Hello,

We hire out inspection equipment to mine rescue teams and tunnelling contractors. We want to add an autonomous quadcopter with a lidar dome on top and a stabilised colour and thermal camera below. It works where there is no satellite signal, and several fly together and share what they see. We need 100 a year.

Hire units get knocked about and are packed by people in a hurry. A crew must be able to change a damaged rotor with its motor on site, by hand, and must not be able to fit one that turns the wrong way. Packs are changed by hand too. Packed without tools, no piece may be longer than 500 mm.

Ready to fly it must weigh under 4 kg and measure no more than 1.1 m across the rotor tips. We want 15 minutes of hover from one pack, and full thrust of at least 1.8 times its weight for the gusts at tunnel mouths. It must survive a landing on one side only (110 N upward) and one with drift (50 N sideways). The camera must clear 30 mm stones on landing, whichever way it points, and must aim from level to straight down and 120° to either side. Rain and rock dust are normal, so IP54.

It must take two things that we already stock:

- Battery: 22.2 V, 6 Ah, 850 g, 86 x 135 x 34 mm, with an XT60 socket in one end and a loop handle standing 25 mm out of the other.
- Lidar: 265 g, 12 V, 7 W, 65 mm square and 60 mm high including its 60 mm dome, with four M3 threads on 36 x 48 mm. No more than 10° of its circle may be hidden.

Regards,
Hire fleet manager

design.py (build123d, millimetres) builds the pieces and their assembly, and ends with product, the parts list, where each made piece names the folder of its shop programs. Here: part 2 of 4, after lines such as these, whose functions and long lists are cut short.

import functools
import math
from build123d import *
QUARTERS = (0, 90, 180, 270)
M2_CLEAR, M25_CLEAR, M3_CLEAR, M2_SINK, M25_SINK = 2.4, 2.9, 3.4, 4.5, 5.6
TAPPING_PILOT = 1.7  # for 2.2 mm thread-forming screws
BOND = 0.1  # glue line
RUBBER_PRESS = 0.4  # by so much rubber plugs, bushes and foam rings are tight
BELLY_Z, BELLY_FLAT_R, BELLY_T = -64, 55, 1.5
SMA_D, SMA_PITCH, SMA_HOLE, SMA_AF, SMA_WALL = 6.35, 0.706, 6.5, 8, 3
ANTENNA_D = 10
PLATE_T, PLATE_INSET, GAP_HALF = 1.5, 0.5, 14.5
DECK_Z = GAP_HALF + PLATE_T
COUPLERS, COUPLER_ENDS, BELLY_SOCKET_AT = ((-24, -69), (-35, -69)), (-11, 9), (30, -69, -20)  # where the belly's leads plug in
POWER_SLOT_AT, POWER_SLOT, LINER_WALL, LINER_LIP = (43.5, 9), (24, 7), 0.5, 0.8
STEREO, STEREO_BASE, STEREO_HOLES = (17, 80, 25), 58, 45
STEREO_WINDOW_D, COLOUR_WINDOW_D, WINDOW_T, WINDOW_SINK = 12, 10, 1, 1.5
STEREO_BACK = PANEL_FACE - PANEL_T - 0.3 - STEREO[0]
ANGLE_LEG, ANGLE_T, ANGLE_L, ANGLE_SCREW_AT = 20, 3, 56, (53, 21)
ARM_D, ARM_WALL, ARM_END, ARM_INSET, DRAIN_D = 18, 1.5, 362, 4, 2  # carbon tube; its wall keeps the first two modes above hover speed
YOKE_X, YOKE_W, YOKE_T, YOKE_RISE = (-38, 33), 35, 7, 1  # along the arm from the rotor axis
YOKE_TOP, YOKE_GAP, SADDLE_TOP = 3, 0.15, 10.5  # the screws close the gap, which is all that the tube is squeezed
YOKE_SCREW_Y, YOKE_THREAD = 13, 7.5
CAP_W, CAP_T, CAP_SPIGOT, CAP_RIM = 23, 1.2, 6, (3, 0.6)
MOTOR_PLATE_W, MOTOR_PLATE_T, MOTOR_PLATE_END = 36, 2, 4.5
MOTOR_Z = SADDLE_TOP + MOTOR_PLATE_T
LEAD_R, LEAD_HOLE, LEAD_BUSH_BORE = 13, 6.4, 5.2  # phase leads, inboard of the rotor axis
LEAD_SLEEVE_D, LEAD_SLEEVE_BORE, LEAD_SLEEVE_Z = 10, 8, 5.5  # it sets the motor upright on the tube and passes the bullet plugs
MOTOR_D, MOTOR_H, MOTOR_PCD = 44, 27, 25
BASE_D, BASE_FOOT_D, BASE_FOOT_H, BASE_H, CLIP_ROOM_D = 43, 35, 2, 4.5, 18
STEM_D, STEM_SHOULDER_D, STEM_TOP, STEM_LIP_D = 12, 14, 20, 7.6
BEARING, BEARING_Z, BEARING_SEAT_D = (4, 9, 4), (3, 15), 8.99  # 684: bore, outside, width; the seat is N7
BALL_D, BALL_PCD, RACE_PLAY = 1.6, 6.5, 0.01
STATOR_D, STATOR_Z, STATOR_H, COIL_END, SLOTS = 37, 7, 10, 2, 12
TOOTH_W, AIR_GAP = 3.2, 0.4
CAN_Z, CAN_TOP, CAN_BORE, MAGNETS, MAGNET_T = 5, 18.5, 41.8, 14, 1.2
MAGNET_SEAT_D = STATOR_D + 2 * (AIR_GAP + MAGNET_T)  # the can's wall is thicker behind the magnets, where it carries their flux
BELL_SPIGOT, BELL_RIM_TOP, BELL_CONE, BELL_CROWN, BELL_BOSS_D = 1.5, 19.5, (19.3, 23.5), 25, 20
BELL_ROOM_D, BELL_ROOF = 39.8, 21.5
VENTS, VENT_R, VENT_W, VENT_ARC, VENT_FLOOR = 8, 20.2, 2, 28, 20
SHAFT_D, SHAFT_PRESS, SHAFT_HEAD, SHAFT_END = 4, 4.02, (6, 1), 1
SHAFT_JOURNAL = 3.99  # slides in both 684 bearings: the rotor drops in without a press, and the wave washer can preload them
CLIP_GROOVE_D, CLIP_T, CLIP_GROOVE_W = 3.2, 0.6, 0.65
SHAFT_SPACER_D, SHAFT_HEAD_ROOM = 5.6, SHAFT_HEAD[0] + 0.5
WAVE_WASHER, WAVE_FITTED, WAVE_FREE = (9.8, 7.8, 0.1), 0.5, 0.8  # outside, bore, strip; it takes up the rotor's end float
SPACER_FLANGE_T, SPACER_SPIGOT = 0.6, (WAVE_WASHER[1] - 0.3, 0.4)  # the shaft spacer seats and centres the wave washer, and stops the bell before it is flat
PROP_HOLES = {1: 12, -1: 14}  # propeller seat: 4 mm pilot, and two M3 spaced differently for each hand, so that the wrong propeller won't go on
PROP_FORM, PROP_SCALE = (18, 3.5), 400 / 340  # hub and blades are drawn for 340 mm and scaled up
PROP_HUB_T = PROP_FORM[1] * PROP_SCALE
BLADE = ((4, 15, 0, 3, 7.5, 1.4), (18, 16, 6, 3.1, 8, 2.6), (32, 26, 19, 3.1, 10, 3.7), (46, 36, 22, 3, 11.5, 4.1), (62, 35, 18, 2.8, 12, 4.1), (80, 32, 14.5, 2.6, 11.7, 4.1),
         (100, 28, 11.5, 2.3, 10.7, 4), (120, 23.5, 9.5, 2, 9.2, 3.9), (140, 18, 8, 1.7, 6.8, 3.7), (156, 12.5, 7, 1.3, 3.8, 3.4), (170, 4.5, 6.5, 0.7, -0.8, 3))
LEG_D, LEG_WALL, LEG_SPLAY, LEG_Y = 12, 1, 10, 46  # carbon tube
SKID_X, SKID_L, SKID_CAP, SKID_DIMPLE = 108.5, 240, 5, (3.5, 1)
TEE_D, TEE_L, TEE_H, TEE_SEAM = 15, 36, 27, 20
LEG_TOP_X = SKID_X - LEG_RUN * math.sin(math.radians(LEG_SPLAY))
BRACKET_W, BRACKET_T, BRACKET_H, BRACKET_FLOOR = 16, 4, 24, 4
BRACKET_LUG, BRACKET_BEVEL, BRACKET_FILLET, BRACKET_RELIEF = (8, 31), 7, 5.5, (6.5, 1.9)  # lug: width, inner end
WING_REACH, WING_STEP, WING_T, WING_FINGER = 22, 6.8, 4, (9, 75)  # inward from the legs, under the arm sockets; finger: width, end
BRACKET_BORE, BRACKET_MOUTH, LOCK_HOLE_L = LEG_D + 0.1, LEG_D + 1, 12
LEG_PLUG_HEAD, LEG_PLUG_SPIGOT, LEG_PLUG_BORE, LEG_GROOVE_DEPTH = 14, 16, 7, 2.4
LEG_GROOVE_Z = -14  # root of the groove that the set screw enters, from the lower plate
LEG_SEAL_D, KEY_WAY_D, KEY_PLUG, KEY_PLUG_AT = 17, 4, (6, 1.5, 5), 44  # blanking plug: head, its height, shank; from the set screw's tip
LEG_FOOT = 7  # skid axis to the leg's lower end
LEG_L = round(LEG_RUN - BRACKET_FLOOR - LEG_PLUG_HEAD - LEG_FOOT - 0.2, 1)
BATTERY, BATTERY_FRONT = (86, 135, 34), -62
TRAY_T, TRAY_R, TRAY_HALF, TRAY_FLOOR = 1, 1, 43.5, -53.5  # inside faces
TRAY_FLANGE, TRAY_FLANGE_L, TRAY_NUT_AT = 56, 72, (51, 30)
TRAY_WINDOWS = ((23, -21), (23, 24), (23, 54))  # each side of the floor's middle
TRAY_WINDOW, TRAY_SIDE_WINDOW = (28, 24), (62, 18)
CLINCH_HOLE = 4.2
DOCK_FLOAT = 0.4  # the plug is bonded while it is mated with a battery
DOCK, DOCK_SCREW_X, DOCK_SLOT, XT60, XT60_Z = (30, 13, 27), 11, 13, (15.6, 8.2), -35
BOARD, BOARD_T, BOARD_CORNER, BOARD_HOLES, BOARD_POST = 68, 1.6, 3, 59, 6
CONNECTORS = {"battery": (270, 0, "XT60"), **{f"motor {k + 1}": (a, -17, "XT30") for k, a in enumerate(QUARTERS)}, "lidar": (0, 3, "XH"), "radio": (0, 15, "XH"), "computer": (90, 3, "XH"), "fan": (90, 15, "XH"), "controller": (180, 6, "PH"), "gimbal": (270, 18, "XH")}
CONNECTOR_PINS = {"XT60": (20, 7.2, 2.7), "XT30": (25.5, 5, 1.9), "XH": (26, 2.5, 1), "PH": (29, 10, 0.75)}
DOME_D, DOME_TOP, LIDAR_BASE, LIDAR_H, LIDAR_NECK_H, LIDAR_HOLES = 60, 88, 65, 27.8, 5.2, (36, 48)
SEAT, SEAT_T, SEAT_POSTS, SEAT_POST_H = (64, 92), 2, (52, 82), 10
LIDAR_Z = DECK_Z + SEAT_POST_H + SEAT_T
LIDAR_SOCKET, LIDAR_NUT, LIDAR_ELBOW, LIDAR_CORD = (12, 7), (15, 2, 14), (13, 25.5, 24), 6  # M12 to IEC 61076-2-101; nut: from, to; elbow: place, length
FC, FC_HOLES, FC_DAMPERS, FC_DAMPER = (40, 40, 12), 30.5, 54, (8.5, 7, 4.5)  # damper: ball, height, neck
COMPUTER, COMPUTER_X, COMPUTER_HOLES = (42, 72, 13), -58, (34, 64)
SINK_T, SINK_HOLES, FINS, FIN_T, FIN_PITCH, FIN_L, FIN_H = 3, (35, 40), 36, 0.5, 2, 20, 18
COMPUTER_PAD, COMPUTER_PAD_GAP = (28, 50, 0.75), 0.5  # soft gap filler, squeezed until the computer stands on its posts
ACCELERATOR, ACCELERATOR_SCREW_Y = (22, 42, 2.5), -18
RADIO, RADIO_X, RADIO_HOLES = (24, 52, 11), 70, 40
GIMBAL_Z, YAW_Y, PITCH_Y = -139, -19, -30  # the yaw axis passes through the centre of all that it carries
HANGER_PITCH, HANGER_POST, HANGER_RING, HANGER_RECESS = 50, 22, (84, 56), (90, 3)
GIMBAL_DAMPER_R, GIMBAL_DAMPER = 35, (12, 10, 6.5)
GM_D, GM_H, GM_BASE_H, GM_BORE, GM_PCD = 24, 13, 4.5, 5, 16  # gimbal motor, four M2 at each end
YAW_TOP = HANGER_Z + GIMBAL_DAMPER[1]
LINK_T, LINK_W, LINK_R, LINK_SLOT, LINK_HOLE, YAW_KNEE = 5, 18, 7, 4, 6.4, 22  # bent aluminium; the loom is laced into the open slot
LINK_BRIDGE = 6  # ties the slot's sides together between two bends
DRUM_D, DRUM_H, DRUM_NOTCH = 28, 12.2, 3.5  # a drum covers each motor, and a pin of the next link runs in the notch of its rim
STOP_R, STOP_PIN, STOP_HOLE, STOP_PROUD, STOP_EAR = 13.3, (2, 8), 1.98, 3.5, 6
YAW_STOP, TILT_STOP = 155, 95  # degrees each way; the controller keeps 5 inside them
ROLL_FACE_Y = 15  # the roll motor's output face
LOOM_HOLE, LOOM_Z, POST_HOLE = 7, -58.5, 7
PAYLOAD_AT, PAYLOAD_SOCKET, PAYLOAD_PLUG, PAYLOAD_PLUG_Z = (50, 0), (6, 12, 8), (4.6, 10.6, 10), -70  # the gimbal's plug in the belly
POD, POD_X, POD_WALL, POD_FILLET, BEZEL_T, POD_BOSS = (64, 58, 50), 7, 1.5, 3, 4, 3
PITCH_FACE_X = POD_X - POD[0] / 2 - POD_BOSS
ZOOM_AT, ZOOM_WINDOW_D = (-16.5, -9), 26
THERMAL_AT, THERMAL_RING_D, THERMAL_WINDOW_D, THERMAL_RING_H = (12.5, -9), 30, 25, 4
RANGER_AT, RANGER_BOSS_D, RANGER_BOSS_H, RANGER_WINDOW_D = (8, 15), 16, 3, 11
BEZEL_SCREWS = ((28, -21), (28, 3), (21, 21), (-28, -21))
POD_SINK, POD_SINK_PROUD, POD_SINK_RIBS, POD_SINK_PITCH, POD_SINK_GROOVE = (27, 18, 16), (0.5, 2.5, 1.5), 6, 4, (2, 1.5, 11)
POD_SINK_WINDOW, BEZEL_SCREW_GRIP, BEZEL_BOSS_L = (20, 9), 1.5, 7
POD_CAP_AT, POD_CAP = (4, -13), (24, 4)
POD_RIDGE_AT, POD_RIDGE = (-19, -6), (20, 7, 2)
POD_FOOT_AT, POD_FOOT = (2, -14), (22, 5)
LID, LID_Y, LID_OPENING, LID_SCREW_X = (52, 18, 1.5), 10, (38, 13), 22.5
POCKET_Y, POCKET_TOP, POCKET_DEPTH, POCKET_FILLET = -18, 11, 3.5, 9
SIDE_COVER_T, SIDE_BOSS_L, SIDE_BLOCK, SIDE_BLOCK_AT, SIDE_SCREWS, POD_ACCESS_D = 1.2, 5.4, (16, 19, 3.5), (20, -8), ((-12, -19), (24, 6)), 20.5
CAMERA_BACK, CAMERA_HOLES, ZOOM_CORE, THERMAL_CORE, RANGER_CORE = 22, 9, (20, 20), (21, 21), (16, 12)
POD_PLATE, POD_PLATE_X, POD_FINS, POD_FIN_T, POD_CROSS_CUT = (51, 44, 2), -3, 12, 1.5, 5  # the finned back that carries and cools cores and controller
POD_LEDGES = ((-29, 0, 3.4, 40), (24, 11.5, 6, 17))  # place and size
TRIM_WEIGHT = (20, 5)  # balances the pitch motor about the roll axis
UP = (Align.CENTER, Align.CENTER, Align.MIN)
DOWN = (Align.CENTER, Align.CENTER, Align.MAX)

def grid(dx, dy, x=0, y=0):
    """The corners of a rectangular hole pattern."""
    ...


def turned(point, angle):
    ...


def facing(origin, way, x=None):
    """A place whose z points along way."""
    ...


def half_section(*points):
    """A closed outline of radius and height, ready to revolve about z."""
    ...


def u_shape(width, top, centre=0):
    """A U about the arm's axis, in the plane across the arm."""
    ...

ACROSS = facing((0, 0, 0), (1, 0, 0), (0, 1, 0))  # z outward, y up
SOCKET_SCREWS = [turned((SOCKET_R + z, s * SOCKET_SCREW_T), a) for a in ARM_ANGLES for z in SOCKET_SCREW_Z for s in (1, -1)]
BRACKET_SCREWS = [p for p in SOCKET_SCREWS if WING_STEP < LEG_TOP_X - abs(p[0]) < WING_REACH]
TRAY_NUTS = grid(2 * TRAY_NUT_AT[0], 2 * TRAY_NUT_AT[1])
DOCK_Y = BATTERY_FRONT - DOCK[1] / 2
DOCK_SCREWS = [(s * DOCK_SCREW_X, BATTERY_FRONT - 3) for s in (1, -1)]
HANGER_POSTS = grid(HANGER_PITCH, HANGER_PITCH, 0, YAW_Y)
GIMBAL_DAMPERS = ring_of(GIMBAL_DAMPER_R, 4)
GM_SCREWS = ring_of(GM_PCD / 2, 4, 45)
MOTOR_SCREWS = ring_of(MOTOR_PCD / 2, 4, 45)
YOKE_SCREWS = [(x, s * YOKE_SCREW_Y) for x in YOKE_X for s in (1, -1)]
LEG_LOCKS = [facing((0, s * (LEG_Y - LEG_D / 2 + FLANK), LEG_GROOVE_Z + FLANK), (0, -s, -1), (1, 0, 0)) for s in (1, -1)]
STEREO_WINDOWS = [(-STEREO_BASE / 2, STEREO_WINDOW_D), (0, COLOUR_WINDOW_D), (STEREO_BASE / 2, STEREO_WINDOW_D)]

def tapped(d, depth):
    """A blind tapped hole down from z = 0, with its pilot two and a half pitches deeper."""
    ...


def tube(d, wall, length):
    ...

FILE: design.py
def make_saddle():
    """The upper half of the tube's clamp; the motor plate lies on its whole width."""
    with BuildPart() as saddle:
        with BuildSketch():
            with Locations((0, SADDLE_TOP)):
                Rectangle(YOKE_W, SADDLE_TOP - YOKE_TOP - YOKE_GAP, align=(Align.CENTER, Align.MAX))
            Circle(ARM_D / 2, mode=Mode.SUBTRACT)
        extrude(amount=YOKE_T / 2, both=True)
        with Locations(*[facing((s * YOKE_SCREW_Y, SADDLE_TOP, 0), (0, 1, 0)) for s in (1, -1)]):
            Hole(M25_CLEAR / 2)
    return saddle.part


def make_end_cap():
    """z = 0 is the tube's end."""
    spigot = ARM_D - 2 * (ARM_WALL + BOND)
    with BuildPart() as cap:
        extrude(u_shape(CAP_W, SADDLE_TOP - 0.2), amount=CAP_T + CAP_RIM[1])
        extrude(Plane.XY.offset(CAP_T) * u_shape(CAP_W - 2 * CAP_RIM[0], SADDLE_TOP), amount=CAP_RIM[1], dir=(0, 0, 1), mode=Mode.SUBTRACT)
        with Locations((0, 0, -CAP_SPIGOT)):
            add(sleeve(spigot, spigot - 3, CAP_SPIGOT))
        chamfer(cap.edges().group_by(Axis.Z)[0].sort_by(SortBy.RADIUS)[-1], 0.4)
    return cap.part


def make_yoke():
    with BuildPart() as yoke:
        with BuildSketch():
            add(u_shape(YOKE_W, YOKE_TOP, YOKE_RISE))
            add(u_shape(ARM_D, YOKE_TOP), mode=Mode.SUBTRACT)
        extrude(amount=YOKE_T / 2, both=True)
        with Locations(*[facing((s * YOKE_SCREW_Y, YOKE_TOP, 0), (0, 1, 0)) for s in (1, -1)]):
            add(tapped(2.5, YOKE_THREAD), mode=Mode.SUBTRACT)
    return yoke.part


def make_lead_sleeve():
    """A hollow dowel between tube and motor plate, kept by its collar."""
    r, bore, low, top = LEAD_SLEEVE_D / 2 - 0.025, LEAD_SLEEVE_BORE / 2, LEAD_SLEEVE_Z, MOTOR_Z - 0.2
    with BuildPart() as dowel:
        revolve(half_section((bore, low), (r - 0.3, low), (r, low + 0.3), (r, ARM_D / 2), (r + 1, ARM_D / 2), (r + 1, SADDLE_TOP - 0.3), (r, SADDLE_TOP - 0.3), (r, top - 0.3), (r - 0.3, top), (bore, top)), Axis.Z)
    return dowel.part


def make_motor_plate():
    with BuildPart() as plate:
        with BuildSketch():
            with Locations((sum(YOKE_X) / 2, 0)):
                RectangleRounded(YOKE_X[1] - YOKE_X[0] + 2 * MOTOR_PLATE_END, MOTOR_PLATE_W, 2)
            Circle(6, mode=Mode.SUBTRACT)
            with Locations(*MOTOR_SCREWS):
                Circle(M3_CLEAR / 2, mode=Mode.SUBTRACT)
            with PolarLocations(LEAD_R, 4):  # cooling air
                Circle(LEAD_HOLE / 2 + 0.3, mode=Mode.SUBTRACT)
            with Locations((-LEAD_R, 0)):
                Circle(LEAD_SLEEVE_D / 2, mode=Mode.SUBTRACT)
        extrude(amount=MOTOR_PLATE_T)
        with Locations(*[(*p, MOTOR_PLATE_T) for p in YOKE_SCREWS]):
            CounterSinkHole(M25_CLEAR / 2, M25_SINK / 2, counter_sink_angle=90)
    return plate.part


# ---------------------------------------------------------------- rotor motors
def make_motor_base():
    lip, seat = BEARING_Z[1] + BEARING[2], BEARING_SEAT_D / 2
    with BuildPart() as base:
        revolve(half_section((CLIP_ROOM_D / 2, 0), (BASE_FOOT_D / 2, 0), (BASE_FOOT_D / 2, BASE_FOOT_H), (BASE_D / 2, BASE_FOOT_H), (BASE_D / 2, BASE_H), (STEM_SHOULDER_D / 2, BASE_H), (STEM_SHOULDER_D / 2, STATOR_Z), (STEM_D / 2 - 0.02, STATOR_Z), (STEM_D / 2 - 0.02, STEM_TOP - 0.4), (STEM_D / 2 - 0.42, STEM_TOP), (STEM_LIP_D / 2, STEM_TOP), (STEM_LIP_D / 2, lip), (seat, lip), (seat, BEARING_Z[0] + 0.3), (seat + 0.3, BEARING_Z[0]), (CLIP_ROOM_D / 2, BEARING_Z[0])), Axis.Z)
        with Locations(*MOTOR_SCREWS):
            Cylinder(1.5, BASE_H, align=UP, mode=Mode.SUBTRACT)
        with PolarLocations(LEAD_R, 4):  # cooling air and the phase leads
            Cylinder(LEAD_HOLE / 2, BASE_H, align=UP, mode=Mode.SUBTRACT)
    return base.part


def rotor_bell(hand):
    r, spigot = MOTOR_D / 2, CAN_BORE / 2 - 0.02
    head = MOTOR_H - SHAFT_HEAD[1]
    with BuildPart() as bell:
        revolve(half_section((BELL_ROOM_D / 2, CAN_TOP - BELL_SPIGOT), (spigot - 0.3, CAN_TOP - BELL_SPIGOT), (spigot, CAN_TOP - BELL_SPIGOT + 0.3), (spigot, CAN_TOP), (r, CAN_TOP), (r, BELL_RIM_TOP), BELL_CONE, (BELL_BOSS_D / 2, BELL_CROWN), (BELL_BOSS_D / 2, MOTOR_H), (SHAFT_HEAD_ROOM / 2, MOTOR_H), (SHAFT_HEAD_ROOM / 2, head), (BEARING[0] / 2, head), (BEARING[0] / 2, BELL_ROOF), (BELL_ROOM_D / 2, BELL_ROOF)), Axis.Z)
        with BuildSketch(Plane.XY.offset(VENT_FLOOR)):
            with PolarLocations(0, VENTS):
                SlotArc(Edge.make_circle(VENT_R, start_angle=-VENT_ARC / 2, end_angle=VENT_ARC / 2), VENT_W)
        extrude(amount=MOTOR_H, mode=Mode.SUBTRACT)
        with GridLocations(PROP_HOLES[hand], 0, 2, 1):
            Cylinder(1.5, MOTOR_H, align=UP, mode=Mode.SUBTRACT)
    return bell.part


def make_bell_ccw():
    return rotor_bell(1)


def make_bell_cw():
    return rotor_bell(-1)


def make_motor_shaft():
    r, press, pilot = SHAFT_JOURNAL / 2, SHAFT_PRESS / 2, SHAFT_D / 2 - 0.02
    groove, head, top = BEARING_Z[0] - CLIP_GROOVE_W, MOTOR_H - SHAFT_HEAD[1], MOTOR_H + PROP_HUB_T
    with BuildPart() as shaft:
        revolve(half_section((0, SHAFT_END), (r - 0.3, SHAFT_END), (r, SHAFT_END + 0.3), (r, groove), (CLIP_GROOVE_D / 2, groove), (CLIP_GROOVE_D / 2, BEARING_Z[0]), (r, BEARING_Z[0]), (r, BELL_ROOF - 0.5), (press, BELL_ROOF), (press, head), (SHAFT_HEAD[0] / 2, head), (SHAFT_HEAD[0] / 2, MOTOR_H - 0.1), (pilot, MOTOR_H - 0.1), (pilot, top - 0.3), (pilot - 0.3, top), (0, top)), Axis.Z)
    return shaft.part


def sleeve(outside, inside, length):
    with BuildPart() as part:
        Cylinder(outside / 2, length, align=UP)
        Hole(inside / 2)
    return part.part


def make_bearing_spacer():
    return sleeve(BEARING[1] - 0.1, STEM_LIP_D - 0.1, BEARING_Z[1] - BEARING_Z[0] - BEARING[2])


def make_shaft_spacer():
    """z = 0 stands on the upper bearing's inner ring; the wave washer lies on the flange."""
    seat = BELL_ROOF - WAVE_FITTED - BEARING_Z[1] - BEARING[2]
    with BuildPart() as spacer:
        Cylinder(SHAFT_SPACER_D / 2, seat, align=UP)
        with Locations((0, 0, seat - SPACER_FLANGE_T)):
            Cylinder(WAVE_WASHER[0] / 2, SPACER_FLANGE_T, align=UP)
        with Locations((0, 0, seat)):
            Cylinder(SPACER_SPIGOT[0] / 2, SPACER_SPIGOT[1], align=UP)
        Hole((BEARING[0] + 0.1) / 2)
    return spacer.part


def make_stator():
    """Twelve teeth of insulated 0.2 mm electrical steel, each with a coil of thirteen turns; the phases are joined in star, and the winding is potted in epoxy."""
    with BuildPart() as stator:
        with BuildSketch(Plane.XY.offset(STATOR_Z)):
            Circle(STATOR_D / 2)
            Circle(STATOR_D / 2 - 1.2, mode=Mode.SUBTRACT)
            with PolarLocations(STATOR_D / 2, SLOTS, 180 / SLOTS):
                Rectangle(4, 1.8, mode=Mode.SUBTRACT)
            with PolarLocations(STATOR_D / 2 - 5.5, SLOTS):
                Rectangle(10, TOOTH_W)
            Circle(STEM_D / 2 + 3)
            Circle(STEM_D / 2, mode=Mode.SUBTRACT)
        extrude(amount=STATOR_H)
        with BuildSketch(Plane.XY.offset(STATOR_Z - COIL_END)):
            with PolarLocations(LEAD_R, SLOTS):
                Trapezoid(7.6, 7, 78, rotation=90)
        extrude(amount=STATOR_H + 2 * COIL_END)
    return stator.part


def make_magnet_can():
    """A low-carbon steel can with its N42SH magnets."""
    with BuildPart() as can:
        with BuildSketch(Plane.XY.offset(STATOR_Z - 0.2)):
            Circle(MOTOR_D / 2)
            Circle(MAGNET_SEAT_D / 2 - MAGNET_T, mode=Mode.SUBTRACT)
            with PolarLocations(MAGNET_SEAT_D / 2 - MAGNET_T, MAGNETS):
                Rectangle(2 * MAGNET_T, 1.8, mode=Mode.SUBTRACT)
        extrude(amount=STATOR_H)
        with Locations((0, 0, CAN_Z)):
            add(sleeve(MOTOR_D, CAN_BORE, CAN_TOP - CAN_Z))
    return can.part


def make_propeller(hand):
    """hand 1 turns anticlockwise seen from above."""
    with BuildPart() as blade:
        for r, chord, angle, thick, ahead, above in BLADE:
            with BuildSketch(Plane.YZ.offset(r)):
                with BuildLine():
                    foil = [(1, 0.1), (0.7, 0.46), (0.35, 0.62), (0.1, 0.42), (0, 0), (0.1, -0.3), (0.35, -0.38), (0.7, -0.24), (1, -0.1)]
                    points = [turned((-u * chord, v * thick), angle) for u, v in foil]
                    points = [(hand * (ahead + y), above + z) for y, z in points]
                    Spline(*points)
                    Line(points[-1], points[0])
                make_face()
        loft()
    with BuildPart() as form:
        Cylinder(PROP_FORM[0] / 2, PROP_FORM[1], align=UP)
        with PolarLocations(0, 2):
            add(blade.part)
    with BuildPart() as propeller:
        add(form.part.scale(PROP_SCALE))
        Hole(BEARING[0] / 2)
        with GridLocations(PROP_HOLES[hand], 0, 2, 1):
            Hole(1.6)
    return propeller.part


# ---------------------------------------------------------------- landing gear
def make_leg():
    return tube(LEG_D, LEG_WALL, LEG_L)


def make_skid():
    return tube(LEG_D, LEG_WALL, SKID_L)


def make_tee():
    """The skid runs along y, the leg along z."""
    with BuildPart() as tee:
        Cylinder(TEE_D / 2, TEE_L, rotation=(90, 0, 0))
        chamfer(tee.edges().filter_by(GeomType.CIRCLE), 0.4)
        revolve(half_section((0, 0), (TEE_D / 2 - 0.2, 0), (TEE_D / 2 - 0.2, 3), (TEE_D / 2 + 0.3, LEG_FOOT + 2), (TEE_D / 2 + 0.3, TEE_SEAM - 0.4), (TEE_D / 2 - 0.1, TEE_SEAM), (TEE_D / 2 + 0.3, TEE_SEAM + 0.4), (TEE_D / 2 + 0.3, TEE_H - 0.5), (TEE_D / 2 - 0.2, TEE_H), (0, TEE_H)), Axis.Z)
        Cylinder(LEG_D / 2 + BOND, TEE_L, rotation=(90, 0, 0), mode=Mode.SUBTRACT)
        with Locations((0, 0, TEE_H)):
            CounterSinkHole(LEG_D / 2 + BOND, LEG_D / 2 + BOND + 0.3, TEE_H - LEG_FOOT, 90)
    return tee.part


def make_leg_plug():
    """Bonded into the leg's top."""
    r, spigot, top = LEG_D / 2 - 0.02, LEG_D / 2 - LEG_WALL - BOND, -BRACKET_FLOOR
    neck, end = top - LEG_PLUG_HEAD, top - LEG_PLUG_HEAD - LEG_PLUG_SPIGOT
    root = LEG_D / 2 - LEG_GROOVE_DEPTH
    with BuildPart() as plug:
        revolve(half_section((0, top), (r - 0.8, top), (r, top - 0.8), (r, LEG_GROOVE_Z + r - root), (root, LEG_GROOVE_Z), (root, LEG_GROOVE_Z - LEG_GROOVE_DEPTH), (r, LEG_GROOVE_Z - LEG_GROOVE_DEPTH), (r, neck), (spigot, neck), (spigot, end + 0.5), (spigot - 0.5, end), (LEG_PLUG_BORE / 2, end), (LEG_PLUG_BORE / 2, neck - 3), (0, neck - 3 + 0.3 * LEG_PLUG_BORE)), Axis.Z)
    return plug.part


def make_leg_bracket():
    """Holds both legs of one side."""
    top = Plane(Rot(0, LEG_SPLAY, 0))
    with BuildPart() as bracket:
        with BuildSketch(Plane.XY.offset(-BRACKET_T)):
            add(bracket_plan())
        extrude(amount=3 * BRACKET_T)
        split(bisect_by=top, keep=Keep.BOTTOM)
        with BuildSketch(Plane.XY.offset(-BRACKET_H)):
            add(leg_boss())
            mirror(about=Plane.XZ)
        extrude(amount=BRACKET_H - BRACKET_T)
        for s in (1, -1):
            with Locations(Pos(0, s * BRACKET_LUG[1], -BRACKET_H) * Rot(45, 0, 0)):
                Box(BRACKET_W, BRACKET_BEVEL * math.sqrt(2), BRACKET_BEVEL * math.sqrt(2), mode=Mode.SUBTRACT)
        with Locations(*[facing((0, s * LEG_Y, -BRACKET_H), (0, 0, -1)) for s in (1, -1)]):
            CounterSinkHole(BRACKET_BORE / 2, BRACKET_MOUTH / 2, BRACKET_H - BRACKET_FLOOR, 90)
        with Locations(*LEG_LOCKS):
            Cylinder(1.5, LOCK_HOLE_L, align=UP, mode=Mode.SUBTRACT)
        with Locations(top.location * Pos(-WING_STEP, 0, -WING_T)):
            Box(WING_REACH, 2 * WING_FINGER[1] + 2, BRACKET_H, align=(Align.MAX, Align.CENTER, Align.MAX), mode=Mode.SUBTRACT)
        with Locations(*[top.location * Pos(x, y) for x, y in WING_HOLES]):
            Hole(M3_CLEAR / 2, WING_T)
        with Locations(*[top.location * Pos(x, y) for x, y in BRACKET_RELIEFS]):
            Hole(BRACKET_RELIEF[0] / 2, BRACKET_RELIEF[1])
    return bracket.part


WING_HOLES = [(x - LEG_TOP_X, y) for x, y in BRACKET_SCREWS if x > 0]
BRACKET_RELIEFS = [(x - LEG_TOP_X, y) for x, y in SOCKET_SCREWS if x > LEG_TOP_X - WING_STEP]  # for the heads of the socket screws


def bracket_plan():
    """The bar between the legs, with a wing and its finger at each end."""
    bar, inner, outer, finger = BRACKET_LUG[0] / 2, LEG_Y - BRACKET_W / 2, LEG_Y + BRACKET_W / 2, WING_FINGER[0] - WING_REACH
    with BuildSketch() as plan:
        Polygon((bar, 0), (bar, LEG_Y), (0, outer), (finger, outer), (finger, WING_FINGER[1]), (-WING_REACH, WING_FINGER[1]), (-WING_REACH, inner), (-bar, inner), (-bar, 0), align=None)
        fillet([v for v in plan.vertices() if (v.X, v.Y) in ((finger, outer), (-bar, inner))], BRACKET_FILLET)
        fillet([v for v in plan.vertices() if v.X == -WING_REACH or v.Y == WING_FINGER[1]], 4)
        add(leg_boss())
        mirror(about=Plane.XZ)
    return plan.sketch


def leg_boss():
    with BuildSketch() as boss:
        with Locations((0, LEG_Y)):
            Circle(BRACKET_W / 2)
        with Locations((0, BRACKET_LUG[1])):
            Rectangle(BRACKET_LUG[0], LEG_Y - BRACKET_LUG[1], align=(Align.CENTER, Align.MIN))
        fillet([v for v in boss.vertices() if abs(abs(v.X) - BRACKET_LUG[0] / 2) < 0.01 and v.Y > BRACKET_LUG[1] + 1], BRACKET_FILLET)
    return boss.sketch


# ---------------------------------------------------------------- gimbal
ROLL_HUB_Y = ROLL_FACE_Y - LINK_T / 2
YAW_HUB_Z = YAW_TOP - GM_H - GIMBAL_Z - LINK_T / 2
YAW_BACK_Y = ROLL_FACE_Y + GM_H + LINK_T / 2
ROLL_BACK_X = PITCH_FACE_X - GM_H - LINK_T / 2
# The middle lines of the two arms; the loom follows them
YAW_PATH = [(0, YAW_Y, YAW_HUB_Z), (0, YAW_Y + YAW_KNEE, YAW_HUB_Z), (0, YAW_BACK_Y, YAW_HUB_Z - (YAW_BACK_Y - YAW_Y - YAW_KNEE)), (0, YAW_BACK_Y, 0)]
ROLL_PATH = [(0, ROLL_HUB_Y, 0), (ROLL_BACK_X, ROLL_HUB_Y, 0), (ROLL_BACK_X, PITCH_Y, 0)]


def midway(start, end, across):
    """The middle of a straight run, with z along it."""
    return facing((Vector(start) + Vector(end)) / 2, Vector(end) - Vector(start), across)


def gimbal_arm(path, across, hub, seat):
    """A bent strip from one motor's rotor to the next one's stator, slotted for the loom, with an ear for the stop pin.
    hub and seat lie on the faces that meet the motors, with z toward them and y along the strip."""
    section = Plane(path[0], x_dir=across, z_dir=Vector(path[1]) - Vector(path[0]))
    with BuildPart() as arm:
        with BuildLine() as line:
            FilletPolyline(*path, radius=LINK_R + LINK_T / 2)
        with BuildSketch(section):
            Rectangle(LINK_W, LINK_T)
        sweep(path=line.wire())
        with Locations(hub, seat):
            Cylinder(GM_D / 2, LINK_T, align=DOWN)
        with BuildSketch(Plane(hub)):
            with Locations((0, -STOP_R / 2)):
                SlotCenterToCenter(STOP_R, STOP_EAR, rotation=90)
        extrude(amount=-LINK_T)
        with BuildSketch(section):
            Rectangle(LINK_SLOT, LINK_T + 1)
        sweep(path=line.wire(), mode=Mode.SUBTRACT)
        for start, end in zip(path[1:-2], path[2:-1]):
            with Locations(midway(start, end, across)):
                Box(LINK_SLOT, LINK_T, LINK_BRIDGE)
        with Locations(hub, seat):
            Hole(LINK_HOLE / 2, LINK_T)
        with Locations(*link_screws(hub), *link_screws(seat)):
            CounterSinkHole(M2_CLEAR / 2, M2_SINK / 2, LINK_T, 90)
        with Locations(hub * Pos(0, -STOP_R)):
            Hole(STOP_HOLE / 2, LINK_T)
    return arm.part


def link_screws(face):
    """The places of the screws' heads on the back of an arm's end."""
    return [face * Pos(x, y, -LINK_T) * Rot(180, 0, 0) for x, y in GM_SCREWS]


def stop_drum(travel, skirt, gap, gaps):
    """z = 0 is the stator's seat. The skirt straddles what carries the stator, and the notch is centred on x."""
    half = travel + math.degrees(math.asin(STOP_PIN[0] / 2 / STOP_R))
    r, fit, clear = DRUM_D / 2, GM_D / 2 + BOND, GM_D / 2 + 0.5
    with BuildPart() as drum:
        revolve(half_section((fit, -skirt), (r - 0.8, -skirt), (r, 0.8 - skirt), (r, DRUM_H), (clear, DRUM_H), (clear, GM_BASE_H), (fit, GM_BASE_H - 0.4)), Axis.Z)
        with PolarLocations(r, gaps, 90):
            Box(r, gap + 2 * BOND, skirt, align=DOWN, mode=Mode.SUBTRACT)
        notch = half_section((fit, DRUM_H), (fit, DRUM_H - DRUM_NOTCH), (r + 1, DRUM_H - DRUM_NOTCH), (r + 1, DRUM_H))
        revolve(Rot(0, 0, -half) * notch, Axis.Z, 2 * half, mode=Mode.SUBTRACT)
    return drum.part


def make_yaw_drum():
    return stop_drum(YAW_STOP, PLATE_T, GIMBAL_DAMPER[0] + 1, 4)


def make_tilt_drum():
    return stop_drum(TILT_STOP, LINK_T, LINK_W, 1)


YAW_OUT = facing((0, YAW_Y, YAW_HUB_Z + LINK_T / 2), (0, 0, 1), (1, 0, 0))
ROLL_SEAT = facing((0, ROLL_FACE_Y + GM_H, 0), (0, -1, 0), (1, 0, 0))
ROLL_OUT = facing((0, ROLL_FACE_Y, 0), (0, 1, 0), (0, 0, -1))
PITCH_SEAT = facing((PITCH_FACE_X - GM_H, PITCH_Y, 0), (1, 0, 0), (0, 0, -1))


def make_yaw_arm():
    return gimbal_arm(YAW_PATH, (1, 0, 0), YAW_OUT, ROLL_SEAT)


def make_roll_arm():
    return gimbal_arm(ROLL_PATH, (0, 0, 1), ROLL_OUT, PITCH_SEAT)


def make_damper_ring():
    with BuildPart() as ring:
        with BuildSketch():
            Circle(HANGER_RING[0] / 2)
            Circle(HANGER_RING[1] / 2, mode=Mode.SUBTRACT)
            with Locations(*grid(HANGER_PITCH, HANGER_PITCH)):
                Circle(M3_CLEAR / 2, mode=Mode.SUBTRACT)
            with Locations(*GIMBAL_DAMPERS):
                Circle(GIMBAL_DAMPER[2] / 2, mode=Mode.SUBTRACT)
        extrude(amount=PLATE_T)
    return ring.part


def make_damper_plate():
    with BuildPart() as plate:
        with BuildSketch():
            for a in QUARTERS[:2]:
                SlotCenterToCenter(2 * GIMBAL_DAMPER_R, GIMBAL_DAMPER[0] + 1, rotation=a)
            Circle(GM_D / 2)
            Circle(LOOM_HOLE / 2, mode=Mode.SUBTRACT)
            with Locations(*GM_SCREWS):
                Circle(M2_CLEAR / 2, mode=Mode.SUBTRACT)
            with Locations(*GIMBAL_DAMPERS):
                Circle(GIMBAL_DAMPER[2] / 2, mode=Mode.SUBTRACT)
        extrude(amount=PLATE_T)
    return plate.part


# ---------------------------------------------------------------- camera pod
POD_FRONT = Plane.XZ.offset(POD[1] / 2)  # z points forward, y up
POD_SEAM = POD_FRONT.offset(-BEZEL_T)
POD_REAR = Plane.XZ.offset(-POD[1] / 2)
POD_FLOOR = Plane.XZ.offset(-CAMERA_BACK)  # the cores stand on it
POD_SIDE = Plane.YZ.offset(POD[0] / 2 - POCKET_DEPTH)  # the floor of the side pocket
POD_SINK_AT = (-POD[0] / 2 - POD_SINK_PROUD[0] + POD_SINK[0] / 2, -POD[1] / 2 - POD_SINK_PROUD[1] + POD_SINK[1] / 2, POD[2] / 2 + POD_SINK_PROUD[2] - POD_SINK[2] / 2)
CAMERA_SCREWS = [(x + s * CAMERA_HOLES / 2, z) for x, z in (ZOOM_AT, THERMAL_AT, RANGER_AT) for s in (1, -1)]
LID_SCREWS = [(s * LID_SCREW_X, 0) for s in (1, -1)]
POD_TOP = Pos(0, LID_Y, POD[2] / 2)
POD_STOP = facing((-POD[0] / 2 - POD_BOSS, 0, -STOP_R), (-1, 0, 0))


def side_pocket(inset=0):
    """The outline of the recess in the pod's free side, open below and behind."""
    with BuildSketch() as pocket:
        with Locations((POCKET_Y + inset, POCKET_TOP - inset)):
            Rectangle(POD[1], POD[2], align=(Align.MIN, Align.MAX))
        fillet(pocket.vertices().group_by(Axis.Y)[-1].sort_by(Axis.X)[0], POCKET_FILLET - inset)
    return pocket.sketch


def pod_form(inset=0):
    """The pod's outside, or with an inset the room in it, open to the front."""
    with BuildPart() as form:
        with BuildSketch(POD_SEAM):
            RectangleRounded(POD[0] - 2 * inset, POD[2] - 2 * inset, POD_FILLET - inset)
        extrude(amount=BEZEL_T - POD[1] / 2 - (CAMERA_BACK if inset else POD[1] / 2))
        if not inset:
            chamfer(form.edges().group_by(Axis.Y)[-1], 0.8)
        extrude(POD_SIDE.offset(-inset) * side_pocket(-inset), amount=10, mode=Mode.SUBTRACT)
        with Locations(POD_SINK_AT):
            Box(*[v + 2 * (inset + BOND) for v in POD_SINK], mode=Mode.SUBTRACT)
    return form.part

def make_pod_housing():
    with BuildPart() as pod:
        add(pod_form())
        for (x, y), (d, h), side in ((POD_CAP_AT, POD_CAP, 1), (POD_FOOT_AT, POD_FOOT, -1)):
            with Locations(facing((x, y, side * (POD[2] / 2 - POD_WALL)), (0, 0, side))):
                add(pod_turret(d, h + POD_WALL))
        with BuildSketch(Plane.XY.offset(POD[2] / 2)):
            with Locations(POD_RIDGE_AT):
                RectangleRounded(*POD_RIDGE[:2], 2)
        extrude(amount=POD_RIDGE[2])
        with Locations(POD_SINK_AT):
            Box(*[v + 2 * BOND for v in POD_SINK], mode=Mode.SUBTRACT)
        with BuildSketch(Plane.YZ.offset(-POD[0] / 2)):
            Circle(GM_D / 2 - 1.6)
        extrude(amount=-POD_BOSS)
        add(pod_form(POD_WALL), mode=Mode.SUBTRACT)
        with BuildSketch(POD_SEAM):  # screw bosses
            with Locations(*BEZEL_SCREWS):
                Circle(3)
        extrude(amount=-BEZEL_BOSS_L)
        with BuildSketch(POD_SEAM):
            with Locations(*BEZEL_SCREWS):
                Circle(TAPPING_PILOT / 2)
        extrude(amount=1 - BEZEL_BOSS_L, mode=Mode.SUBTRACT)
        with Locations((POD_SINK_AT[0], POD_SINK_AT[1] + POD_SINK[1] / 2, POD_SINK_AT[2] - 0.5)):  # lets the pod's air into the heat sink
            Box(POD_SINK_WINDOW[0], 4 * POD_WALL, POD_SINK_WINDOW[1], mode=Mode.SUBTRACT)
        with BuildSketch(POD_REAR):  # the seat of the back plate, and the ledges that it stops on
            with Locations((POD_PLATE_X, 0)):
                Rectangle(POD_PLATE[0] + 2 * BOND, POD_PLATE[1] + 2 * BOND)
        extrude(amount=POD[1] / 2 - CAMERA_BACK, mode=Mode.SUBTRACT)
        with BuildSketch(POD_FLOOR):
            for x, z, *size in POD_LEDGES:
                with Locations((x, z)):
                    Rectangle(*size)
        extrude(amount=POD_WALL)
        with Locations(POD_STOP):  # the pitch stop's pin
            Cylinder(STOP_EAR / 2, STOP_PIN[1] - STOP_PROUD + 1, align=DOWN)
            Hole(STOP_PIN[0] / 2 + BOND / 2, STOP_PIN[1] - STOP_PROUD)
        with BuildSketch(Plane.YZ.offset(-POD[0] / 2)):
            Circle(GM_BORE / 2 + 0.7)
            with Locations(*GM_SCREWS):
                Circle(M2_CLEAR / 2)
        extrude(amount=POD_BOSS, both=True, mode=Mode.SUBTRACT)
        with BuildSketch(POD_SIDE):
            with Locations(*SIDE_SCREWS):
                Circle(2.4)
        extrude(amount=-SIDE_BOSS_L)
        with BuildSketch(POD_SIDE):  # the way for the driver to the pitch motor's screws
            Circle(POD_ACCESS_D / 2)
            with Locations(*SIDE_SCREWS):
                Circle(TAPPING_PILOT / 2)
        extrude(amount=-SIDE_BOSS_L, mode=Mode.SUBTRACT)
        with Locations(POD_TOP):  # the loom is plugged through this opening
            Box(*LID_OPENING, 2 * POD_WALL, mode=Mode.SUBTRACT)
        with Locations(*[POD_TOP * Pos(p) for p in LID_SCREWS]):
            Cylinder(2.5, BEZEL_BOSS_L - 1, align=DOWN)
            Hole(TAPPING_PILOT / 2, BEZEL_BOSS_L - 1)
    return pod.part


def pod_turret(d, h):
    with BuildPart() as turret:
        Cylinder(d / 2, h, align=UP)
        chamfer(turret.edges().group_by(Axis.Z)[-1], 0.8)
    return turret.part


def make_pod_bezel():
    """The pod's front, with z = 0 on its seam."""
    with BuildPart() as bezel:
        with BuildSketch():
            RectangleRounded(POD[0], POD[2], POD_FILLET)
        extrude(amount=BEZEL_T)
        chamfer(bezel.edges().group_by(Axis.Z)[-1], 1)
        with Locations((*RANGER_AT, BEZEL_T - 1)):
            add(pod_turret(RANGER_BOSS_D, RANGER_BOSS_H + 1))
        with Locations((*RANGER_AT, BEZEL_T + RANGER_BOSS_H)):
            CounterBoreHole(RANGER_WINDOW_D / 2 - 1, RANGER_WINDOW_D / 2 + BOND, WINDOW_SINK)
        with Locations((*ZOOM_AT, BEZEL_T)):
            CounterBoreHole(ZOOM_WINDOW_D / 2 - 1.5, ZOOM_WINDOW_D / 2 + BOND, WINDOW_SINK)
        with Locations((*THERMAL_AT, BEZEL_T)):
            Hole(THERMAL_WINDOW_D / 2 + BOND)
        with Locations(*[(*p, BEZEL_T) for p in BEZEL_SCREWS]):
            CounterBoreHole(M2_CLEAR / 2, 2.3, BEZEL_T - BEZEL_SCREW_GRIP)
        with Locations((POD_SINK_AT[0], POD_SINK_AT[2])):
            Box(POD_SINK[0] + 2 * BOND, POD_SINK[2] + 2 * BOND, 3 * BEZEL_T, mode=Mode.SUBTRACT)
    return bezel.part


def make_lens_ring():
    r, seat, h = THERMAL_RING_D / 2, THERMAL_WINDOW_D / 2, THERMAL_RING_H
    with BuildPart() as ring:
        revolve(half_section((seat - 1.5, -3), (seat - 0.3, -3), (seat, -2.7), (seat, 0), (r, 0), (r, h - 0.6), (r - 0.6, h), (seat + BOND, h), (seat + BOND, h - WINDOW_SINK), (seat - 1.5, h - WINDOW_SINK)), Axis.Z)
    return ring.part


def make_pod_heat_sink():
    """The ribbed orange block; its front is z = 0, and y is up."""
    w, deep, high = POD_SINK
    with BuildPart() as sink:
        with BuildSketch():
            RectangleRounded(w, high, 1)
        extrude(amount=-deep)
        with BuildSketch():
            with GridLocations(POD_SINK_PITCH, 0, POD_SINK_RIBS, 1):
                SlotOverall(POD_SINK_GROOVE[2], POD_SINK_GROOVE[0], rotation=90)
        extrude(amount=-POD_SINK_GROOVE[1], mode=Mode.SUBTRACT)
        with BuildSketch(Plane.XY.offset(-deep)):
            RectangleRounded(w - 4, high - 4, 3.5)
        extrude(amount=deep - 4, mode=Mode.SUBTRACT)
    return sink.part


def make_pod_lid():
    with BuildPart() as lid:
        with BuildSketch():
            RectangleRounded(*LID[:2], 2)
            with Locations(*LID_SCREWS):
                Circle(M2_CLEAR / 2, mode=Mode.SUBTRACT)
        extrude(amount=LID[2])
    return lid.part


POD_FIN_PITCH = (POD_PLATE[0] - POD_FIN_T) / (POD_FINS - 1)


def make_pod_back_plate():
    """The cores' face is z = 0, and y is up."""
    with BuildPart() as plate:
        with Locations((POD_PLATE_X, 0)):
            Box(*POD_PLATE, align=DOWN)
        with BuildSketch():
            with Locations((POD_PLATE_X, 0)):
                with GridLocations(POD_FIN_PITCH, 0, POD_FINS, 1):
                    Rectangle(POD_FIN_T, POD_PLATE[1])
            with Locations((0, ZOOM_AT[1]), (0, RANGER_AT[1])):
                Rectangle(POD[0], POD_CROSS_CUT, mode=Mode.SUBTRACT)
        extrude(amount=CAMERA_BACK - POD[1] / 2)
        with Locations(*CAMERA_SCREWS):
            Hole(M2_CLEAR / 2)
    return plate.part


def make_trim_weight():
    with BuildPart() as weight:
        Cylinder(TRIM_WEIGHT[0] / 2, TRIM_WEIGHT[1], align=DOWN)
    return weight.part


def make_side_cover():
    with BuildPart() as cover:
        with BuildSketch():
            add(side_pocket(0.25))
            Rectangle(POD[1] - 1.6, POD[2] - 1, mode=Mode.INTERSECT)
        extrude(amount=SIDE_COVER_T)
        with BuildSketch():
            with Locations(SIDE_BLOCK_AT):
                RectangleRounded(*SIDE_BLOCK[:2], 1.5)
        extrude(amount=SIDE_BLOCK[2])
        with Locations(*[(*p, SIDE_COVER_T) for p in SIDE_SCREWS]):
            Hole(M2_CLEAR / 2)
    return cover.part


# ---------------------------------------------------------------- mounts inside the body
ANGLE_SCREWS = [(ANGLE_SCREW_AT[0], s * ANGLE_SCREW_AT[1]) for s in (1, -1)]
RADIO_SCREWS = [(RADIO_X, s * RADIO_HOLES / 2) for s in (1, -1)]
TRAY_Y = BATTERY_FRONT + BATTERY[1] / 2
TRAY_SHOULDER = 5  # the side walls taper between the two bends


def make_battery_tray():
    """A hat section under the lower plate; the gimbal's posts are clinched into its floor."""
    t, top = TRAY_T, -DECK_Z
    with BuildPart() as tray:
        with BuildSketch(Plane.XZ.offset(-TRAY_Y)) as section:
            with BuildLine():
                Polyline((0, TRAY_FLOOR), (TRAY_HALF, TRAY_FLOOR), (TRAY_HALF, top), (TRAY_FLANGE, top), (TRAY_FLANGE, top - t), (TRAY_HALF + t, top - t), (TRAY_HALF + t, TRAY_FLOOR - t), (0, TRAY_FLOOR - t), close=True)
            make_face()
            for radius, corners in ((TRAY_R, ((TRAY_HALF, TRAY_FLOOR), (TRAY_HALF + t, top - t))), (TRAY_R + t, ((TRAY_HALF, top), (TRAY_HALF + t, TRAY_FLOOR - t)))):
                fillet([v for v in section.vertices() if (round(v.X, 3), round(v.Y, 3)) in corners], radius)
            mirror(about=Plane.YZ)
        extrude(amount=BATTERY[1] / 2, both=True)
        with BuildSketch(Plane.YZ):
            front, rear, half = BATTERY_FRONT, BATTERY_FRONT + BATTERY[1], TRAY_FLANGE_L / 2
            low, high = TRAY_FLOOR + TRAY_SHOULDER, top - TRAY_SHOULDER
            Polygon((front, TRAY_FLOOR - 2), (rear, TRAY_FLOOR - 2), (rear, low), (half, high), (half, top + 1), (-half, top + 1), (-half, high), (front, low), align=None)
            with Locations((0, (TRAY_FLOOR + top) / 2)):
                SlotOverall(*TRAY_SIDE_WINDOW, mode=Mode.SUBTRACT)
        extrude(amount=TRAY_FLANGE + 1, both=True, mode=Mode.INTERSECT)
        with BuildSketch(Plane.XY.offset(TRAY_FLOOR)):
            with Locations(*[(s * x, y) for x, y in TRAY_WINDOWS for s in (1, -1)]):
                RectangleRounded(*TRAY_WINDOW, 5)
            with Locations(*HANGER_POSTS):
                Circle(CLINCH_HOLE / 2)
        extrude(amount=-t, mode=Mode.SUBTRACT)
        with Locations(*[(*p, top) for p in TRAY_NUTS]):
            Hole(CLINCH_HOLE / 2, t)
    return tray.part


def make_battery_dock():
    """The battery's end stop, which holds its XT60 plug; the made-up lead slips in through the slot. The top is z = 0."""
    plug_z = XT60_Z + DECK_Z
    with BuildPart() as dock:
        with BuildSketch():
            RectangleRounded(*DOCK[:2], 2)
        extrude(amount=-DOCK[2])
        with Locations((0, 1, plug_z)):
            Box(XT60[0] + 2 * DOCK_FLOAT, DOCK[1], XT60[1] + 2 * DOCK_FLOAT, mode=Mode.SUBTRACT)
        Box(DOCK_SLOT, DOCK[1], -plug_z, align=DOWN, mode=Mode.SUBTRACT)
        with Locations(*[(x, y - DOCK_Y) for x, y in DOCK_SCREWS]):
            Hole(TAPPING_PILOT / 2, 9)
    return dock.part


def make_power_board():
    with BuildPart() as board:
        with BuildSketch():
            RectangleRounded(BOARD, BOARD, BOARD_CORNER)
            with Locations(*grid(BOARD_HOLES, BOARD_HOLES)):
                Circle(1.6, mode=Mode.SUBTRACT)
            for edge, along, kind in CONNECTORS.values():
                row, span, hole = CONNECTOR_PINS[kind]
                if kind.startswith("XT"):
                    with Locations(*[turned((row, along + s * span / 2), edge) for s in (1, -1)]):
                        Circle(hole / 2, mode=Mode.SUBTRACT)
        extrude(amount=BOARD_T)
    return board.part


def make_controller_plate():
    with BuildPart() as plate:
        with BuildSketch():
            for a in (45, 135):
                SlotCenterToCenter(FC_DAMPERS * math.sqrt(2), FC_DAMPER[0] + 1, rotation=a)
            with Locations(*grid(FC_DAMPERS, FC_DAMPERS)):
                Circle(FC_DAMPER[2] / 2, mode=Mode.SUBTRACT)
            with Locations(*grid(FC_HOLES, FC_HOLES)):
                Circle(M3_CLEAR / 2, mode=Mode.SUBTRACT)
        extrude(amount=PLATE_T)
    return plate.part


def make_lidar_seat():
    with BuildPart() as seat:
        with BuildSketch():
            RectangleRounded(*SEAT, 5)
            RectangleRounded(LIDAR_HOLES[0] + 6, LIDAR_HOLES[1] - 10, 8, mode=Mode.SUBTRACT)
            with Locations((0, SEAT[1] / 2), (0, -SEAT[1] / 2)):
                RectangleRounded(SEAT_POSTS[0] - 12, SEAT[1] - LIDAR_BASE, 6, mode=Mode.SUBTRACT)
            with Locations(*grid(*LIDAR_HOLES), *grid(*SEAT_POSTS)):
                Circle(M3_CLEAR / 2, mode=Mode.SUBTRACT)
        extrude(amount=SEAT_T)
    return seat.part


def make_camera_bracket():
    """A length of angle, with its corner on the origin."""
    with BuildPart() as angle:
        with BuildSketch(Plane.XZ):
            Polygon((0, 0), (-ANGLE_LEG, 0), (-ANGLE_LEG, -ANGLE_T), (-ANGLE_T, -ANGLE_T), (-ANGLE_T, -ANGLE_LEG), (0, -ANGLE_LEG), align=None)
        extrude(amount=ANGLE_L / 2, both=True)
        with Locations(*[(x - STEREO_BACK, y) for x, y in ANGLE_SCREWS]):
            Hole(1.5, ANGLE_T)
        with Locations(*[facing((0, s * STEREO_HOLES / 2, -GAP_HALF), (1, 0, 0)) for s in (1, -1)]):
            Hole(M3_CLEAR / 2, ANGLE_T)
    return angle.part


def make_heat_sink():
    """The computer lies on its base; the skived fins hang through the upper plate into the fans' duct."""
    with BuildPart() as sink:
        Box(*COMPUTER[:2], SINK_T, align=UP)
        with BuildSketch():
            with GridLocations(0, FIN_PITCH, 1, FINS):
                Rectangle(FIN_L, FIN_T)
        extrude(amount=-FIN_H)
        with Locations(*[(*p, SINK_T) for p in grid(*SINK_HOLES)]):
            Hole(1.5, SINK_T)
        with Locations(*[(*p, SINK_T) for p in grid(*COMPUTER_HOLES)]):
            Hole(1, SINK_T)
    return sink.part


# ---------------------------------------------------------------- bought parts
HEADS = {("button", 3): (5.7, 1.65, 2), ("cap", 2.5): (4.5, 2.5, 2), ("pan", 2): (4, 1.6, 1.5), ("sunk", 2): (4.5, 1.25, 1.3), ("sunk", 2.5): (5.6, 1.55, 1.5), ("tapping", 2.2): (4.2, 1.83, 1.5), ("thumb", 3): (9, 3, 0), ("set", 3): (3, 0, 1.5)}


@functools.cache
def screw(kind, d, length):
    head, high, key = HEADS[kind, d]
    r, h = d / 2, head / 2
    tip = [(0, -length), (0.2, -length), (r, 0.8 * d - length)] if kind == "tapping" else [(0, -length), (r - 0.12 * d, -length), (r, 0.12 * d - length)]
    top = {"sunk": [(r, -high), (h, 0)], "set": [(r, 0)], "cap": [(r, 0), (h, 0), (h, high - 0.2), (h - 0.2, high)], "thumb": [(r, 0), (h, 0), (h, high)]}.get(kind, [(r, 0), (h, 0), (h, 0.2 * high), (0.86 * h, 0.6 * high), (0.5 * h, high)])
    with BuildPart() as part:
        revolve(half_section(*tip, *top, (0, top[-1][1])), Axis.Z)
        if key:
            with BuildSketch(Plane.XY.offset(top[-1][1])):
                if kind in ("pan", "tapping"):
                    Rectangle(key * 1.2, 0.45)
                    Rectangle(0.45, key * 1.2)
                else:
                    RegularPolygon(key / 2, 6, major_radius=False)
            extrude(amount=-0.42 * d, mode=Mode.SUBTRACT)
    return part.part


def hexagon(af, bore, high):
    with BuildPart() as part:
        with BuildSketch():
            RegularPolygon(af / 2, 6, major_radius=False)
            Circle(bore / 2, mode=Mode.SUBTRACT)
        extrude(amount=high)
    return part.part


def make_clinch_nut():
    with BuildPart() as nut:
        revolve(half_section((1.5, -0.9), (CLINCH_HOLE / 2, -0.9), (CLINCH_HOLE / 2, 0), (3.15, 0), (3.15, 1.5), (1.5, 1.5)), Axis.Z)
    return nut.part


def dowel_pin(d, length):
    with BuildPart() as pin:
        Cylinder(d / 2, length, align=UP)
        chamfer(pin.edges().filter_by(GeomType.CIRCLE), 0.1 * d)
    return pin.part


def make_clip():
    with BuildPart() as clip:
        with BuildSketch():
            Circle(3.5)
            Circle(CLIP_GROOVE_D / 2, mode=Mode.SUBTRACT)
            Polygon((0, 1.35), (-4, 1.7), (-4, -1.7), (0, -1.35), align=None, mode=Mode.SUBTRACT)
        extrude(amount=CLIP_T)
    return clip.part


def o_ring(bore, cord):
    with BuildPart() as ring:
        Torus((bore + cord) / 2, cord / 2)
    return ring.part


def damper(ball, high, neck):
    """A hollow rubber ball that buttons into a plate at each end."""
    n, lip, end = neck / 2, neck / 2 + 1, PLATE_T + 1
    with BuildPart() as part:
        with BuildSketch(Plane.XZ):
            with BuildLine():
                Polyline((lip, 0), (n, 0), (n, -PLATE_T), (lip, -PLATE_T), (n, -end), (n - 1, -end), (n - 1, high + end), (n, high + end), (lip, high + PLATE_T), (n, high + PLATE_T), (n, high), (lip, high))
                ThreePointArc((lip, high), (ball / 2, high / 2), (lip, 0))
            make_face()
        revolve(axis=Axis.Z)
    return part.part


def grommet(hole, bore, grip, lips=2):
    """With two lips it snaps in; with one it is a bush, and tight in its hole."""
    lip, neck = hole / 2 + 1.2, hole / 2 + (RUBBER_PRESS / 2 if lips == 1 else 0)
    with BuildPart() as part:
        far = [(lip, -grip), (lip, -grip - 1), (bore / 2, -grip - 1)] if lips > 1 else [(bore / 2, -grip)]
        revolve(half_section((bore / 2, 1), (lip, 1), (lip, 0), (neck, 0), (neck, -grip), *far), Axis.Z)
    return part.part


def slot_liner(length, width):
    """Rubber edge trim round a cable slot; z = 0 is the plate's top."""
    with BuildPart() as trim:
        for grow, amount in ((0, -PLATE_T), (LINER_LIP, LINER_LIP)):
            with BuildSketch():
                SlotOverall(length + 2 * grow, width + 2 * grow)
                SlotOverall(length - 2 * LINER_WALL, width - 2 * LINER_WALL, mode=Mode.SUBTRACT)
            extrude(amount=amount)
    return trim.part


def make_wave_washer():
    """Three waves, at its free height about z = 0."""
    outside, bore, strip = WAVE_WASHER
    rise = (WAVE_FREE - strip) / 2
    rims = [Edge.make_spline([turned((d / 2, 0, rise * math.cos(math.radians(3 * a)) - strip / 2), a) for a in range(0, 360, 15)], periodic=True) for d in (outside, bore)]
    with BuildPart() as washer:
        extrude(Face.make_surface_from_curves(*rims), amount=strip, dir=(0, 0, 1))
    return washer.part


def make_payload_socket():
    with BuildPart() as socket:
        Box(*PAYLOAD_SOCKET, align=UP)
        Box(PAYLOAD_PLUG[0] + 0.1, PAYLOAD_PLUG[1] + 0.1, PAYLOAD_PLUG_Z + PAYLOAD_PLUG[2] - BELLY_Z, align=UP, mode=Mode.SUBTRACT)
    return socket.part


def make_skid_plug():
    with BuildPart() as plug:
        Cylinder(LEG_D / 2, SKID_CAP, align=UP)
        fillet(plug.edges().group_by(Axis.Z)[-1], SKID_CAP - 1)
        Cylinder(LEG_D / 2 - LEG_WALL + RUBBER_PRESS / 2, 8, align=DOWN)
        with Locations((0, 0, SKID_CAP)):
            Hole(SKID_DIMPLE[0] / 2, SKID_DIMPLE[1])
    return plug.part


def make_key_plug():
    with BuildPart() as plug:
        Cylinder(KEY_PLUG[0] / 2, KEY_PLUG[1], align=UP)
        Cylinder((KEY_WAY_D + RUBBER_PRESS) / 2, KEY_PLUG[2], align=DOWN)
    return plug.part


def pane(d):
    with BuildPart() as glass:
        Cylinder(d / 2, WINDOW_T, align=UP)
    return glass.part


def antenna(length, tip):
    r = ANTENNA_D / 2
    with BuildPart() as rod:
        revolve(half_section((0, 0), (r, 0), (r, 0.3 * length), (tip / 2, length), (0, length)), Axis.Z)
        fillet(rod.edges().group_by(Axis.Z)[-1], tip / 2 - 0.4)
        Cylinder(SMA_D / 2, 7, align=UP, mode=Mode.SUBTRACT)
    return rod.part


def make_antenna_jack():
    with BuildPart() as jack:
        Cylinder(SMA_D / 2, 6, align=UP)
        Cylinder(SMA_D / 2, SMA_WALL, align=DOWN)
        with BuildSketch(Plane.XY.offset(-SMA_WALL)):
            RegularPolygon(SMA_AF / 2, 6, major_radius=False)
        extrude(amount=-2)
        Cylinder(2, SMA_WALL + 8, align=DOWN)
    return jack.part


def make_coax_coupler():
    """Its hexagon lies under the plate, on z = 0."""
    with BuildPart() as coupler:
        with Locations((0, 0, COUPLER_ENDS[0])):
            Cylinder(SMA_D / 2, COUPLER_ENDS[1] - COUPLER_ENDS[0], align=UP)
        with BuildSketch():
            RegularPolygon(SMA_AF / 2, 6, major_radius=False)
        extrude(amount=-2)
    return coupler.part


def unit(size, radius=2, holes=(), d=3, depth=5):
    """A cased unit on z = 0 with tapped holes underneath."""
    with BuildPart() as case:
        with BuildSketch():
            RectangleRounded(size[0], size[1], radius)
        extrude(amount=size[2])
        chamfer(case.edges().group_by(Axis.Z)[-1], min(0.8, size[2] / 4))
        if holes:
            with Locations(*holes):
                Cylinder(d / 2, depth, align=UP, mode=Mode.SUBTRACT)
    return case.part


def make_lidar_base():
    with BuildPart() as base:
        add(unit((LIDAR_BASE, LIDAR_BASE, LIDAR_H), 8, grid(*LIDAR_HOLES), depth=6))
        Cylinder(DOME_D / 2, LIDAR_H + LIDAR_NECK_H, align=UP)
        with Locations(*grid(*LIDAR_HOLES)):
            Cylinder(1.5, 6, align=UP, mode=Mode.SUBTRACT)
        with GridLocations(5, LIDAR_BASE, 9, 2):  # cooling ribs
            Box(2.5, 4, LIDAR_H - 6, align=UP, mode=Mode.SUBTRACT)
        with Locations(Pos(LIDAR_BASE / 2, 0, LIDAR_H / 2) * ACROSS):  # M12 socket
            Cylinder(LIDAR_SOCKET[0] / 2, LIDAR_SOCKET[1], align=UP)
    return base.part


def make_lidar_plug():
    """The angled end of the M12 cordset; z = 0 is the lidar's face, and the cord leaves along -x."""
    (nut, start, end), (d, place, length) = LIDAR_NUT, LIDAR_ELBOW
    with BuildPart() as plug:
        with Locations((0, 0, start)):
            Cylinder(nut / 2, end - start, align=UP)
            Cylinder(d / 2, place + d / 2 + 1 - start, align=UP)
        with Locations(facing((0, 0, place), (-1, 0, 0))):
            Cone(d / 2 - 0.5, LIDAR_CORD / 2 + 1, length, align=UP)
        Cylinder(LIDAR_SOCKET[0] / 2, LIDAR_SOCKET[1], align=UP, mode=Mode.SUBTRACT)
    return plug.part


def make_lidar_dome():
    r, high = DOME_D / 2 - 0.2, DOME_TOP - LIDAR_Z - LIDAR_H - LIDAR_NECK_H
    with BuildPart() as dome:
        with Locations((0, 0, high - r)):
            Sphere(r)
            Sphere(r - 2, mode=Mode.SUBTRACT)
        split(bisect_by=Plane.XY)
        add(sleeve(DOME_D, DOME_D - 6, 0.8))
    return dome.part


def make_stereo_camera():
    """It looks along z from its back; y is up."""
    with BuildPart() as camera:
        add(unit((STEREO[1], STEREO[2], STEREO[0]), 6, [(s * STEREO_HOLES / 2, 0) for s in (1, -1)], depth=6))
        for x, d in STEREO_WINDOWS:
            with Locations((x, 0, STEREO[0])):
                CounterSinkHole(2, d / 2 - 1, 4, 90)
    return camera.part


def make_computer():
    """Module face down, carrier board above it, and the carrier's sockets."""
    w, long, high = COMPUTER
    with BuildPart() as computer:
        with Locations((0, 0, 6)):
            Box(w - 3, COMPUTER_HOLES[1] - 8, 3, align=DOWN)
            Box(*COMPUTER_PAD[:2], 6 - COMPUTER_PAD_GAP, align=DOWN)  # heat spreader
        with Locations(*grid(*COMPUTER_HOLES)):
            Cylinder(2.2, 6, align=UP)
        with Locations((0, 0, 6)):
            add(unit((w, long, BOARD_T), 3))
        with Locations(*[(0, s * (long / 2 - 4), 6) for s in (1, -1)]):
            Box(COMPUTER_HOLES[0] - 8, 8, high - 6, align=UP)
        with Locations((0, ACCELERATOR[1] / 2 + 2, 6)):  # M.2 socket
            Box(ACCELERATOR[0], 4, 5, align=UP)
        with Locations(*[(*p, 6 + BOARD_T) for p in grid(*COMPUTER_HOLES)]):
            Hole(M2_CLEAR / 2)
        with Locations((0, ACCELERATOR_SCREW_Y, 6 + BOARD_T)):
            Hole(1, 4.5)
    return computer.part


def make_accelerator():
    with BuildPart() as card:
        Box(*ACCELERATOR[:2], 1, align=UP)
        Box(15, 15, ACCELERATOR[2], align=UP)
        with Locations((0, ACCELERATOR_SCREW_Y)):
            Hole(M2_CLEAR / 2)
    return card.part


def make_outer_ring():
    """With its balls and rubber seals."""
    r, wide = BEARING[1] / 2, BEARING[2]
    with BuildPart() as ring:
        revolve(half_section((r, 0), (r, wide), (r - 0.6, wide), (r - 0.6, wide - 0.3), (SHAFT_SPACER_D / 2 + 0.05, wide - 0.3), (SHAFT_SPACER_D / 2 + 0.05, 0.3), (r - 0.6, 0.3), (r - 0.6, 0)), Axis.Z)
        with Locations((0, 0, wide / 2)):
            Torus(BALL_PCD / 2, BALL_D / 2)
    return ring.part


def make_inner_ring():
    """With the raceway by which the balls hold it."""
    with BuildPart() as ring:
        add(sleeve(SHAFT_SPACER_D, BEARING[0], BEARING[2]))
        with Locations((0, 0, BEARING[2] / 2)):
            Torus(BALL_PCD / 2, BALL_D / 2 + RACE_PLAY, mode=Mode.SUBTRACT)
    return ring.part
